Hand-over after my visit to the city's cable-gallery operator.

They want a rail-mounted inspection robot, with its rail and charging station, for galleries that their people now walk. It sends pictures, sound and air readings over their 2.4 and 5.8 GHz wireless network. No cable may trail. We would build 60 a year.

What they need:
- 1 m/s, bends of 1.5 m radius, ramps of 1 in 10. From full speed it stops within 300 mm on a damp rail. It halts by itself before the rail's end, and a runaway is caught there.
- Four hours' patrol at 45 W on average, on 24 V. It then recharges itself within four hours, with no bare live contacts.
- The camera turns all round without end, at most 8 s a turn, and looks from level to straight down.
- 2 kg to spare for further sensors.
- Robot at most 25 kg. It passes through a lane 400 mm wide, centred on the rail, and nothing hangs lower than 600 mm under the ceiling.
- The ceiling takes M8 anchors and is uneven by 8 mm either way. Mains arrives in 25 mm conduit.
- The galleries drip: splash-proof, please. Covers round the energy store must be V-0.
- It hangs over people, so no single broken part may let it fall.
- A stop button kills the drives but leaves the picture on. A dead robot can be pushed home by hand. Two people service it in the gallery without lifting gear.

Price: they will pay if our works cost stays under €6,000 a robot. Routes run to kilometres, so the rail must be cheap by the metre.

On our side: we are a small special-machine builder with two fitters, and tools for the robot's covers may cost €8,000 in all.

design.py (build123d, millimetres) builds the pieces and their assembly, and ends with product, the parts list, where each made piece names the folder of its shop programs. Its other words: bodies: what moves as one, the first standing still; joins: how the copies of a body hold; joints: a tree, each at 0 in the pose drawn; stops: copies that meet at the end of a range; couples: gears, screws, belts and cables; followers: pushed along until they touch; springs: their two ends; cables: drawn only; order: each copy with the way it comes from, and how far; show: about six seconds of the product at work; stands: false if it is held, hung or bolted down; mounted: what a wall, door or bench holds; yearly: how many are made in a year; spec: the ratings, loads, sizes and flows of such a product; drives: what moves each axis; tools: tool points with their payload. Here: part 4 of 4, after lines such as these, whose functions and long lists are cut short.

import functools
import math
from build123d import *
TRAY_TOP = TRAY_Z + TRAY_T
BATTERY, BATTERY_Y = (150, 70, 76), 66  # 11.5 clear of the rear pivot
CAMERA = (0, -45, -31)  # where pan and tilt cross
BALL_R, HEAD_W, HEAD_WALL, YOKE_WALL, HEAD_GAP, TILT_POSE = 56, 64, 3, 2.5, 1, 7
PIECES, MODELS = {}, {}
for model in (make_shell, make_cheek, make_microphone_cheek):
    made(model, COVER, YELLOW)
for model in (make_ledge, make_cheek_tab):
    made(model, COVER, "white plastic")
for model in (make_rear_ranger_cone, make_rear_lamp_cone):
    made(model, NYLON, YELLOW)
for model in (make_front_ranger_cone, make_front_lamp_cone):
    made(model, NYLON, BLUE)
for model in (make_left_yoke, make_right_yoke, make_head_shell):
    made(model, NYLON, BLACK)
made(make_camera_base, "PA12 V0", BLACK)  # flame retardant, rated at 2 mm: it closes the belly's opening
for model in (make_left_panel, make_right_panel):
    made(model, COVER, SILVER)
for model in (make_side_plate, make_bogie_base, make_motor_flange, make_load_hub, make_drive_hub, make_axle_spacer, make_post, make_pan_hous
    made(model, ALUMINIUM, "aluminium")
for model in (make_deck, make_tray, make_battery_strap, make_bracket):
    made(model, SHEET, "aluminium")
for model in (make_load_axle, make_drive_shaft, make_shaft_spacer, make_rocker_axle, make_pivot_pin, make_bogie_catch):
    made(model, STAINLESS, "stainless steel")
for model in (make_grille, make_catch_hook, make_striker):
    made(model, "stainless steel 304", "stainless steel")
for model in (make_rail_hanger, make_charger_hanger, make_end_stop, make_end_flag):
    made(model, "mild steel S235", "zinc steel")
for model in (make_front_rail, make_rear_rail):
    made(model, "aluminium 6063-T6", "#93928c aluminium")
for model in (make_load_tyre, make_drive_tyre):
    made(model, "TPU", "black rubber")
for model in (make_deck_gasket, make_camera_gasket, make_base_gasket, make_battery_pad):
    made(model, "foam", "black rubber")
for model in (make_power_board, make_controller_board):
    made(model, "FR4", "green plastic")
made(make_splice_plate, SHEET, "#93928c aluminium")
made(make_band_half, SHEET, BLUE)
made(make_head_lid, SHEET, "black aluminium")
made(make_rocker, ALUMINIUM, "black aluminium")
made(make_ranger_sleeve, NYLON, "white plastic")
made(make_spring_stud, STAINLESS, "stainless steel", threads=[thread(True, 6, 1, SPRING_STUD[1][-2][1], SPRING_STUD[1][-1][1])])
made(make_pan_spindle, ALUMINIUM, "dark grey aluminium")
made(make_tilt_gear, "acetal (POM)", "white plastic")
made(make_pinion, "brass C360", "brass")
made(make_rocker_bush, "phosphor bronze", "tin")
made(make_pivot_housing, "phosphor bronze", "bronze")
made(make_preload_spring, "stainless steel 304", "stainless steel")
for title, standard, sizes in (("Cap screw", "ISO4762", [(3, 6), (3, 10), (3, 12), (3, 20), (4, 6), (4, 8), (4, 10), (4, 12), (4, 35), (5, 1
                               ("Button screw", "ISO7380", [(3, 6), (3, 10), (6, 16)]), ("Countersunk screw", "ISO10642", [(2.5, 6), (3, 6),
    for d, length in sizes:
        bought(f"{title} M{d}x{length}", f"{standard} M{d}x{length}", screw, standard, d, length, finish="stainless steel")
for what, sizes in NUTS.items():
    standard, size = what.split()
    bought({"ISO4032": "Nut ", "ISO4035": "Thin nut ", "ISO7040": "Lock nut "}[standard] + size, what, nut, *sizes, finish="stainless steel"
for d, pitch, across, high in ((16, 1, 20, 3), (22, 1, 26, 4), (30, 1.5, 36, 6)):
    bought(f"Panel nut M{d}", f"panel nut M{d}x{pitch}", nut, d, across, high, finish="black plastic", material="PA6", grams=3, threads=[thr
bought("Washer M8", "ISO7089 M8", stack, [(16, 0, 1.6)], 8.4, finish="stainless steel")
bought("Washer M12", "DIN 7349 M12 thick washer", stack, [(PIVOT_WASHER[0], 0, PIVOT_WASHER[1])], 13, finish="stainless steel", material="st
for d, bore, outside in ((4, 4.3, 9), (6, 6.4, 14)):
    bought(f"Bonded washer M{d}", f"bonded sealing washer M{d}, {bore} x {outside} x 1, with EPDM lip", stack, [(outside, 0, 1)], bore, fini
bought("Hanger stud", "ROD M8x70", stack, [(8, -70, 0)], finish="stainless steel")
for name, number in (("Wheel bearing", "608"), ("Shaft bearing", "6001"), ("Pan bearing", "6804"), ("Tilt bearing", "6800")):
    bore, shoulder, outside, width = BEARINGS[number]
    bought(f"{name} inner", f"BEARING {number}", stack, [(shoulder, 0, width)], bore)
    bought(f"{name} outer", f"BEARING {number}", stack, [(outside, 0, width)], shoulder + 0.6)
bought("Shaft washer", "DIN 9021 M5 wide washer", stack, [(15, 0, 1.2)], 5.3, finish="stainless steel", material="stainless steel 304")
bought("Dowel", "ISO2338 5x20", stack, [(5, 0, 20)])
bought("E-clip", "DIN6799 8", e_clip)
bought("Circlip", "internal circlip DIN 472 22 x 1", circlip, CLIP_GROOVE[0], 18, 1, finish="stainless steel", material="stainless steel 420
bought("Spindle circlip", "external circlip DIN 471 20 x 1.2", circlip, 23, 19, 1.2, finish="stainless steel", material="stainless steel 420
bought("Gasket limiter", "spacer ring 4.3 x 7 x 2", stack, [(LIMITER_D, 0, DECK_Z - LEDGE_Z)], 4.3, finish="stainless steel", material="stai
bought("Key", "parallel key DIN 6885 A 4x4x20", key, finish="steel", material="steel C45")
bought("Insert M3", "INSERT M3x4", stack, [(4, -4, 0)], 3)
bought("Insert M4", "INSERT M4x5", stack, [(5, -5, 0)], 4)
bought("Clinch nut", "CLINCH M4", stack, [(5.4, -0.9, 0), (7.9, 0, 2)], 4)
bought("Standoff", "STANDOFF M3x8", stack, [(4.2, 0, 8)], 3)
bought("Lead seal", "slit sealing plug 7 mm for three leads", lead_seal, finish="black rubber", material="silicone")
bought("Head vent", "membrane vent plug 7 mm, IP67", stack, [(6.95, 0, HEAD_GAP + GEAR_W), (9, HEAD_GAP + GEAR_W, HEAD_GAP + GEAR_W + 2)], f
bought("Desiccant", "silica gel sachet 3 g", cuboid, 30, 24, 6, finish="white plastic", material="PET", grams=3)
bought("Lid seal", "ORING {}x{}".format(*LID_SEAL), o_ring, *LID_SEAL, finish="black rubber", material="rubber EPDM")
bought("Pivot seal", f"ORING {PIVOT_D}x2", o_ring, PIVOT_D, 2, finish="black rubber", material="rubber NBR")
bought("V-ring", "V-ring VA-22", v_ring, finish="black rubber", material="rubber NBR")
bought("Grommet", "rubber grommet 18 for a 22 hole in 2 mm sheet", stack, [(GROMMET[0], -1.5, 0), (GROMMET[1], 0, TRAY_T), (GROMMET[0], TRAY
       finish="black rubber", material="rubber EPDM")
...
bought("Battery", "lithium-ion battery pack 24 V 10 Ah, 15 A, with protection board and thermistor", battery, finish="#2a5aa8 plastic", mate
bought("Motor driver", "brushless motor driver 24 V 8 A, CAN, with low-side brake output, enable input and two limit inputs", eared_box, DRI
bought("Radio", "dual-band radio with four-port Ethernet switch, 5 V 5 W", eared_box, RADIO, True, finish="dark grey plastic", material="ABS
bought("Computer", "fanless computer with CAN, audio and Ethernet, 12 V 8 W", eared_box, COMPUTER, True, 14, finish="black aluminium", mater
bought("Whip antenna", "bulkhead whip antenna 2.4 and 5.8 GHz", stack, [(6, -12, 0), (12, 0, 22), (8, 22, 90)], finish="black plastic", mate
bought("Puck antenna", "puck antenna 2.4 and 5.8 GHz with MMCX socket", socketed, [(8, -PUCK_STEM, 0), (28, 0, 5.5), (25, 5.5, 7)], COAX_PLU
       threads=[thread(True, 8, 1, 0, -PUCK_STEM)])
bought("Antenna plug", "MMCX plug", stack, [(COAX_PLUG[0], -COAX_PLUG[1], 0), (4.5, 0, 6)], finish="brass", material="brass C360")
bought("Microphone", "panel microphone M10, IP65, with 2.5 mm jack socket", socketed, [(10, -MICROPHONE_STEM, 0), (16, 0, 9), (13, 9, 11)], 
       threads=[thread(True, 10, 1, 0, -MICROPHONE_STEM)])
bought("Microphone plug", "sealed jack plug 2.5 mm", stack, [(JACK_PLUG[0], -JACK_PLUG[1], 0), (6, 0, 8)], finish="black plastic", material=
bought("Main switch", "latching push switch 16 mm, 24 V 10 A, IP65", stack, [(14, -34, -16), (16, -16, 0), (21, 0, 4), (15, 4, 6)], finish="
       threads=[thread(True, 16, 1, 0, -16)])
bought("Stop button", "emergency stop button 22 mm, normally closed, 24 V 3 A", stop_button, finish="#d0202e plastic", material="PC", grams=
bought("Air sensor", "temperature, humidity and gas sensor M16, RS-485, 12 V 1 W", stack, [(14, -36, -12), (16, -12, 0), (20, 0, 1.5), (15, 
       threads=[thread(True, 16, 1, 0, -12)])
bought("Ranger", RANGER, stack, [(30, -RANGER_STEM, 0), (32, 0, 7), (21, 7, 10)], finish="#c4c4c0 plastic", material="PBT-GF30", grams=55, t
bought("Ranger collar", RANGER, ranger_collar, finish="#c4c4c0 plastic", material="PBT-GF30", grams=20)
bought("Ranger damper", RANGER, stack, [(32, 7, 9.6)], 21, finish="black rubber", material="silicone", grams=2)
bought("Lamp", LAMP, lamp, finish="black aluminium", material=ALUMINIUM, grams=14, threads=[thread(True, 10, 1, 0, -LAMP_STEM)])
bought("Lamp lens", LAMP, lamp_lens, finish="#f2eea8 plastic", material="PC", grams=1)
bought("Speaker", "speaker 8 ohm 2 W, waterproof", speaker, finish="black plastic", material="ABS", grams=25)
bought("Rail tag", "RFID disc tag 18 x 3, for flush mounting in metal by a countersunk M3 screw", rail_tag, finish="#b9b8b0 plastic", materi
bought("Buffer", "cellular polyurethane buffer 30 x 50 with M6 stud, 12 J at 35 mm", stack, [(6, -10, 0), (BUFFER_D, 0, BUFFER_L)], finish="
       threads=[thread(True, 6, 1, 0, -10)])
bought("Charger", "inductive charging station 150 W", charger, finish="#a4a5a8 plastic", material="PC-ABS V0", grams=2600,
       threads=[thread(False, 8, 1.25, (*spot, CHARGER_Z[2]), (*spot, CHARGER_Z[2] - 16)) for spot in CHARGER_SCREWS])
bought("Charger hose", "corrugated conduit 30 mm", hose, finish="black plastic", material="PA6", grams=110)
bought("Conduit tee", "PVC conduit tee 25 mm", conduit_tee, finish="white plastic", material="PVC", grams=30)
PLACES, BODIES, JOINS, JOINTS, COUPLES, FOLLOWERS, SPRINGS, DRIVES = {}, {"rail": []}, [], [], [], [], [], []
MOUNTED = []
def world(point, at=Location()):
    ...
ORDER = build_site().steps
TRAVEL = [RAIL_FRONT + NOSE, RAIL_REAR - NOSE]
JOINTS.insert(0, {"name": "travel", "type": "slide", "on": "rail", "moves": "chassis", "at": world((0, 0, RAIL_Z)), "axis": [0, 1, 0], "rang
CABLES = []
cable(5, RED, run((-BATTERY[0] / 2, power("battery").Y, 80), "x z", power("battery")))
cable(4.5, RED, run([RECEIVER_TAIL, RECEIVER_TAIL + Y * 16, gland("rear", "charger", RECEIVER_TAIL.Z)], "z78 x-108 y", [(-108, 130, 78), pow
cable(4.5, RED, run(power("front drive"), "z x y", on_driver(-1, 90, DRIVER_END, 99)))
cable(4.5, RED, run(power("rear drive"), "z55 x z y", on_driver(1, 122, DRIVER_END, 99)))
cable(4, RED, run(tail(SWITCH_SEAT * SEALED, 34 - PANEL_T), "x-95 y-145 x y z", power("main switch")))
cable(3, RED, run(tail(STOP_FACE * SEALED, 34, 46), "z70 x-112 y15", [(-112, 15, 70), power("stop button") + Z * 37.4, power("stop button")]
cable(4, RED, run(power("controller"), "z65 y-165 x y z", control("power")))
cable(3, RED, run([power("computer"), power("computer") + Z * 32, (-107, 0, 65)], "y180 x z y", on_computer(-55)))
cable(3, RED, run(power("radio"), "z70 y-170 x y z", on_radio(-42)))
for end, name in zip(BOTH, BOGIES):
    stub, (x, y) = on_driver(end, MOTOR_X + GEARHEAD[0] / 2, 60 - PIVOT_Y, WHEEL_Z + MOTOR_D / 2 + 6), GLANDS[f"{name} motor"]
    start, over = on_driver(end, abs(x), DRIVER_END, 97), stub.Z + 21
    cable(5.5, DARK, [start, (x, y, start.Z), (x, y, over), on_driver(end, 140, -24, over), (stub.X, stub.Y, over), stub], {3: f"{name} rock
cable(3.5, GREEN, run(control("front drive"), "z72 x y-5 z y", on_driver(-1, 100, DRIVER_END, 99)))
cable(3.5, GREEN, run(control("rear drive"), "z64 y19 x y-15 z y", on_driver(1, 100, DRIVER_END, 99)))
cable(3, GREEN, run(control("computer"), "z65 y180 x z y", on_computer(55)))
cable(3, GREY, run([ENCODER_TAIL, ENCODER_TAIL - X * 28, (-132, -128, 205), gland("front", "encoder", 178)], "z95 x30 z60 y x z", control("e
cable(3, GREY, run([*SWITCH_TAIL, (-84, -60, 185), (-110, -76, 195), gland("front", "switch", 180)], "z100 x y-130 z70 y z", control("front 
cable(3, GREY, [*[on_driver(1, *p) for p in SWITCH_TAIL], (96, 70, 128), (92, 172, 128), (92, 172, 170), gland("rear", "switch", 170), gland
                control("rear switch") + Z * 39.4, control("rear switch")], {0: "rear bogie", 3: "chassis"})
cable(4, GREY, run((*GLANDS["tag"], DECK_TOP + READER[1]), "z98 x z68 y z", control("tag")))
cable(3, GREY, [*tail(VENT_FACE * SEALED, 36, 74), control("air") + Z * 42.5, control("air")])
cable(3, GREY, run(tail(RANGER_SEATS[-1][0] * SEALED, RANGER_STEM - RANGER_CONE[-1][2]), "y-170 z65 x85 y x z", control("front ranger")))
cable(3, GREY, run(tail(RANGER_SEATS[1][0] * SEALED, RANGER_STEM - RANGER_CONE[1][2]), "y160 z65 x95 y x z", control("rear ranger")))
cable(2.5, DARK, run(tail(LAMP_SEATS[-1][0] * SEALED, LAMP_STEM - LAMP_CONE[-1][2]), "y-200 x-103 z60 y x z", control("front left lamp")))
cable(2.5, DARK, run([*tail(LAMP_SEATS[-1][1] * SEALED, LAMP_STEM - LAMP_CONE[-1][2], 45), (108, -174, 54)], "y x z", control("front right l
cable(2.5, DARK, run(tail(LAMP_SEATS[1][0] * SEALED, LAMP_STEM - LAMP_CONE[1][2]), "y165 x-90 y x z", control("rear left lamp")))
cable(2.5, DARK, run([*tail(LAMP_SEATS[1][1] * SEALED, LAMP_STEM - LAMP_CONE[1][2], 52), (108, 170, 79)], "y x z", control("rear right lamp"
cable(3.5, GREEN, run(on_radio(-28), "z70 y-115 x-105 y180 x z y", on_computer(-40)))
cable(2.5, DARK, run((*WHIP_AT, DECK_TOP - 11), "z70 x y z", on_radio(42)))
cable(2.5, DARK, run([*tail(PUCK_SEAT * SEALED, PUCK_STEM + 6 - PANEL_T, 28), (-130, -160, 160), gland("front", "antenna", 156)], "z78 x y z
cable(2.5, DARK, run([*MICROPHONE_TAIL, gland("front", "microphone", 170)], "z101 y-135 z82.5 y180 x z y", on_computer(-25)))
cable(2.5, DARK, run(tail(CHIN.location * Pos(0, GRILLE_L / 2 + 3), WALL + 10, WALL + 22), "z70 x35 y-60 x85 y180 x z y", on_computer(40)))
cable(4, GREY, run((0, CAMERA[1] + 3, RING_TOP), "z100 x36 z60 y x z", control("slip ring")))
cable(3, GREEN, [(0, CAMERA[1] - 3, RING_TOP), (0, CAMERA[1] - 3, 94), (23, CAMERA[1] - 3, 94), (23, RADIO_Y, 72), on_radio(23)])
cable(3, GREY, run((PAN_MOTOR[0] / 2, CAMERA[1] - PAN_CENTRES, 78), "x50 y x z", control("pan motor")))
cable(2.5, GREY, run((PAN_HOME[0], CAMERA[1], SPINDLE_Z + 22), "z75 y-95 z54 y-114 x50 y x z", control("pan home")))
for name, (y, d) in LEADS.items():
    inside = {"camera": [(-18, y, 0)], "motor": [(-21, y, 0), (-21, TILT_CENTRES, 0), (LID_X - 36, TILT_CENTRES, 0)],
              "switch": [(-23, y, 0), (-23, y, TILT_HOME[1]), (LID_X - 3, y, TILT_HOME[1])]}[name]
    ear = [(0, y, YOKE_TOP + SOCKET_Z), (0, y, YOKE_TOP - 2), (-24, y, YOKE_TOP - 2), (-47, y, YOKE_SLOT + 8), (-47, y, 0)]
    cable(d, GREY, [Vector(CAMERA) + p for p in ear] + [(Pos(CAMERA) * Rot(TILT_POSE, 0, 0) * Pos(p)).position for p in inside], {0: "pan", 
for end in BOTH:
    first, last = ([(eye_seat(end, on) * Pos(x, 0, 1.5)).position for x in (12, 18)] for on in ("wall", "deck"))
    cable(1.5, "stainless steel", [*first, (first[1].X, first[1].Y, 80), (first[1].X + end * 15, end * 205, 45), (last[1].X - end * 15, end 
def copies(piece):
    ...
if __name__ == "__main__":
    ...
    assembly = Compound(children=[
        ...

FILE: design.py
        *copies("Battery strap"),  # Battery strap
        *copies("Bracket"),  # Bracket
        *copies("Load axle"),  # Load axle
        *copies("Drive shaft"),  # Drive shaft
        *copies("Shaft spacer"),  # Shaft spacer
        *copies("Rocker axle"),  # Rocker axle
        *copies("Pivot pin"),  # Pivot pin
        *copies("Grille"),  # Grille
        *copies("Catch hook"),  # Catch hook
        *copies("Striker"),  # Striker
        *copies("Rail hanger"),  # Rail hanger
        *copies("Charger hanger"),  # Charger hanger
        *copies("End stop"),  # End stop
        *copies("End flag"),  # End flag
        *copies("Front rail"),  # Front rail
        *copies("Rear rail"),  # Rear rail
        *copies("Load tyre"),  # Load tyre
        *copies("Drive tyre"),  # Drive tyre
        *copies("Deck gasket"),  # Deck gasket
        *copies("Camera gasket"),  # Camera gasket
        *copies("Base gasket"),  # Base gasket
        *copies("Battery pad"),  # Battery pad
        *copies("Power board"),  # Power board
        *copies("Controller board"),  # Controller board
        *copies("Splice plate"),  # Splice plate
        *copies("Band half"),  # Band half
        *copies("Head lid"),  # Head lid
        *copies("Rocker"),  # Rocker
        *copies("Ranger sleeve"),  # Ranger sleeve
        *copies("Spring stud"),  # Spring stud
        *copies("Pan spindle"),  # Pan spindle
        *copies("Tilt gear"),  # Tilt gear
        *copies("Pinion"),  # Pinion
        *copies("Rocker bush"),  # Rocker bush
        *copies("Pivot housing"),  # Pivot housing
        *copies("Bogie catch"),  # Bogie catch
        *copies("Preload spring"),  # Preload spring
        *copies("Cap screw M3x6"),  # Cap screw M3x6
        *copies("Cap screw M3x10"),  # Cap screw M3x10
        *copies("Cap screw M3x12"),  # Cap screw M3x12
        *copies("Cap screw M3x20"),  # Cap screw M3x20
        *copies("Cap screw M4x6"),  # Cap screw M4x6
        *copies("Cap screw M4x8"),  # Cap screw M4x8
        *copies("Cap screw M4x10"),  # Cap screw M4x10
        *copies("Cap screw M4x12"),  # Cap screw M4x12
        *copies("Cap screw M4x35"),  # Cap screw M4x35
        *copies("Cap screw M5x12"),  # Cap screw M5x12
        *copies("Cap screw M5x20"),  # Cap screw M5x20
        *copies("Cap screw M5x60"),  # Cap screw M5x60
        *copies("Cap screw M6x20"),  # Cap screw M6x20
        *copies("Cap screw M6x25"),  # Cap screw M6x25
        *copies("Cap screw M8x16"),  # Cap screw M8x16
        *copies("Cap screw M8x20"),  # Cap screw M8x20
        *copies("Button screw M3x6"),  # Button screw M3x6
        *copies("Button screw M3x10"),  # Button screw M3x10
        *copies("Button screw M6x16"),  # Button screw M6x16
        *copies("Countersunk screw M2.5x6"),  # Countersunk screw M2.5x6
        *copies("Countersunk screw M3x6"),  # Countersunk screw M3x6
        *copies("Countersunk screw M3x8"),  # Countersunk screw M3x8
        *copies("Countersunk screw M3x10"),  # Countersunk screw M3x10
        *copies("Set screw M3x3"),  # Set screw M3x3
        *copies("Nut M3"),  # Nut M3
        *copies("Nut M4"),  # Nut M4
        *copies("Nut M6"),  # Nut M6
        *copies("Nut M8"),  # Nut M8
        *copies("Thin nut M10x1"),  # Thin nut M10x1
        *copies("Thin nut M8x1"),  # Thin nut M8x1
        *copies("Thin nut M5x0.5"),  # Thin nut M5x0.5
        *copies("Lock nut M6"),  # Lock nut M6
        *copies("Lock nut M8"),  # Lock nut M8
        *copies("Lock nut M12"),  # Lock nut M12
        *copies("Panel nut M16"),  # Panel nut M16
        *copies("Panel nut M22"),  # Panel nut M22
        *copies("Panel nut M30"),  # Panel nut M30
        *copies("Washer M8"),  # Washer M8
        *copies("Washer M12"),  # Washer M12
        *copies("Bonded washer M4"),  # Bonded washer M4
        *copies("Bonded washer M6"),  # Bonded washer M6
        *copies("Hanger stud"),  # Hanger stud
        *copies("Wheel bearing inner"),  # Wheel bearing inner
        *copies("Wheel bearing outer"),  # Wheel bearing outer
        *copies("Shaft bearing inner"),  # Shaft bearing inner
        *copies("Shaft bearing outer"),  # Shaft bearing outer
        *copies("Pan bearing inner"),  # Pan bearing inner
        *copies("Pan bearing outer"),  # Pan bearing outer
        *copies("Tilt bearing inner"),  # Tilt bearing inner
        *copies("Tilt bearing outer"),  # Tilt bearing outer
        *copies("Shaft washer"),  # Shaft washer
        *copies("Dowel"),  # Dowel
        *copies("E-clip"),  # E-clip
        *copies("Circlip"),  # Circlip
        *copies("Spindle circlip"),  # Spindle circlip
        *copies("Gasket limiter"),  # Gasket limiter
        *copies("Key"),  # Key
        *copies("Insert M3"),  # Insert M3
        *copies("Insert M4"),  # Insert M4
        *copies("Clinch nut"),  # Clinch nut
        *copies("Standoff"),  # Standoff
        *copies("Lead seal"),  # Lead seal
        *copies("Head vent"),  # Head vent
        *copies("Desiccant"),  # Desiccant
        *copies("Lid seal"),  # Lid seal
        *copies("Pivot seal"),  # Pivot seal
        *copies("V-ring"),  # V-ring
        *copies("Grommet"),  # Grommet
        *copies("Breather"),  # Breather
        *copies("Lanyard eye"),  # Lanyard eye
        *copies("Battery buffer"),  # Battery buffer
        *copies("Sealing washer M8"),  # Sealing washer M8
        *copies("Sealing washer M10"),  # Sealing washer M10
        *copies("Sealing washer M16"),  # Sealing washer M16
        *copies("Sealing washer M22"),  # Sealing washer M22
        *copies("Sealing washer M30"),  # Sealing washer M30
        *copies("Magnet"),  # Magnet
        *copies("Gland"),  # Gland
        *copies("Front gland insert"),  # Front gland insert
        *copies("Rear gland insert"),  # Rear gland insert
        *copies("Motor gland insert"),  # Motor gland insert
        *copies("Tag gland insert"),  # Tag gland insert
        *copies("T-nut"),  # T-nut
        *copies("Thrust bearing lower"),  # Thrust bearing lower
        *copies("Thrust bearing upper"),  # Thrust bearing upper
        *copies("Guide roller inner"),  # Guide roller inner
        *copies("Guide roller outer"),  # Guide roller outer
        *copies("Gearmotor"),  # Gearmotor
        *copies("Gearmotor output"),  # Gearmotor output
        *copies("Pan stepper"),  # Pan stepper
        *copies("Pan stepper shaft"),  # Pan stepper shaft
        *copies("Tilt stepper"),  # Tilt stepper
        *copies("Tilt stepper shaft"),  # Tilt stepper shaft
        *copies("Slip ring"),  # Slip ring
        *copies("Slip ring rotor"),  # Slip ring rotor
        *copies("Harness socket"),  # Harness socket
        *copies("Zoom camera"),  # Zoom camera
        *copies("Camera window"),  # Camera window
        *copies("Tilt home switch"),  # Tilt home switch
        *copies("Pan home switch"),  # Pan home switch
        *copies("Encoder ring"),  # Encoder ring
        *copies("Encoder"),  # Encoder
        *copies("End switch"),  # End switch
        *copies("Tag reader"),  # Tag reader
        *copies("Charging receiver"),  # Charging receiver
        *copies("Battery"),  # Battery
        *copies("Motor driver"),  # Motor driver
        *copies("Radio"),  # Radio
        *copies("Computer"),  # Computer
        *copies("Whip antenna"),  # Whip antenna
        *copies("Puck antenna"),  # Puck antenna
        *copies("Antenna plug"),  # Antenna plug
        *copies("Microphone"),  # Microphone
        *copies("Microphone plug"),  # Microphone plug
        *copies("Main switch"),  # Main switch
        *copies("Stop button"),  # Stop button
        *copies("Air sensor"),  # Air sensor
        *copies("Ranger"),  # Ranger
        *copies("Ranger collar"),  # Ranger collar
        *copies("Ranger damper"),  # Ranger damper
        *copies("Lamp"),  # Lamp
        *copies("Lamp lens"),  # Lamp lens
        *copies("Speaker"),  # Speaker
        *copies("Rail tag"),  # Rail tag
        *copies("Buffer"),  # Buffer
        *copies("Charger"),  # Charger
        *copies("Charger hose"),  # Charger hose
        *copies("Conduit tee"),  # Conduit tee
    ])

product = {
    "name": "Rail-hung tunnel inspection robot",
    "yearly": 60,
    "pieces": PIECES,
    "bodies": BODIES,
    "joins": JOINS,
    "joints": JOINTS,
    "stops": [{"joint": "travel", "at": TRAVEL[0], "between": ["Striker-1", "Buffer-1"]}, {"joint": "travel", "at": TRAVEL[1], "between": ["Striker-3", "Buffer-3"]}],
    "couples": COUPLES,
    "followers": FOLLOWERS,
    "springs": SPRINGS,
    "drives": DRIVES,
    "tools": [{"on": "Zoom camera-1", "at": world((0, -39, 0), Pos(*CAMERA) * Rot(TILT_POSE, 0, 0)), "payload_kg": 0},
              {"on": "Tray-1", "at": world((0, BATTERY_Y, TRAY_TOP)), "payload_kg": 2}],  # spare for further sensors
    "cables": CABLES,
    "order": ORDER,
    "show": [{"move": {"travel": -450, "pan": -45}, "seconds": 1.5}, {"move": {"pan": 30, "tilt": 35}, "seconds": 1.5}, {"light": True, "seconds": 0.5},
             {"move": {"pan": 110, "tilt": 80}, "seconds": 1.5}, {"move": {"travel": 0, "pan": 0, "tilt": 0}, "seconds": 2.5}],
    "stands": False,
    "mounted": MOUNTED,
    # Mass: an estimate of 20 kg for the robot, and 16 kg for the rail, hangers and charger.
    "spec": {"grams": 36000, "volts": 24, "watts": 45, "run_hours": 4},
}
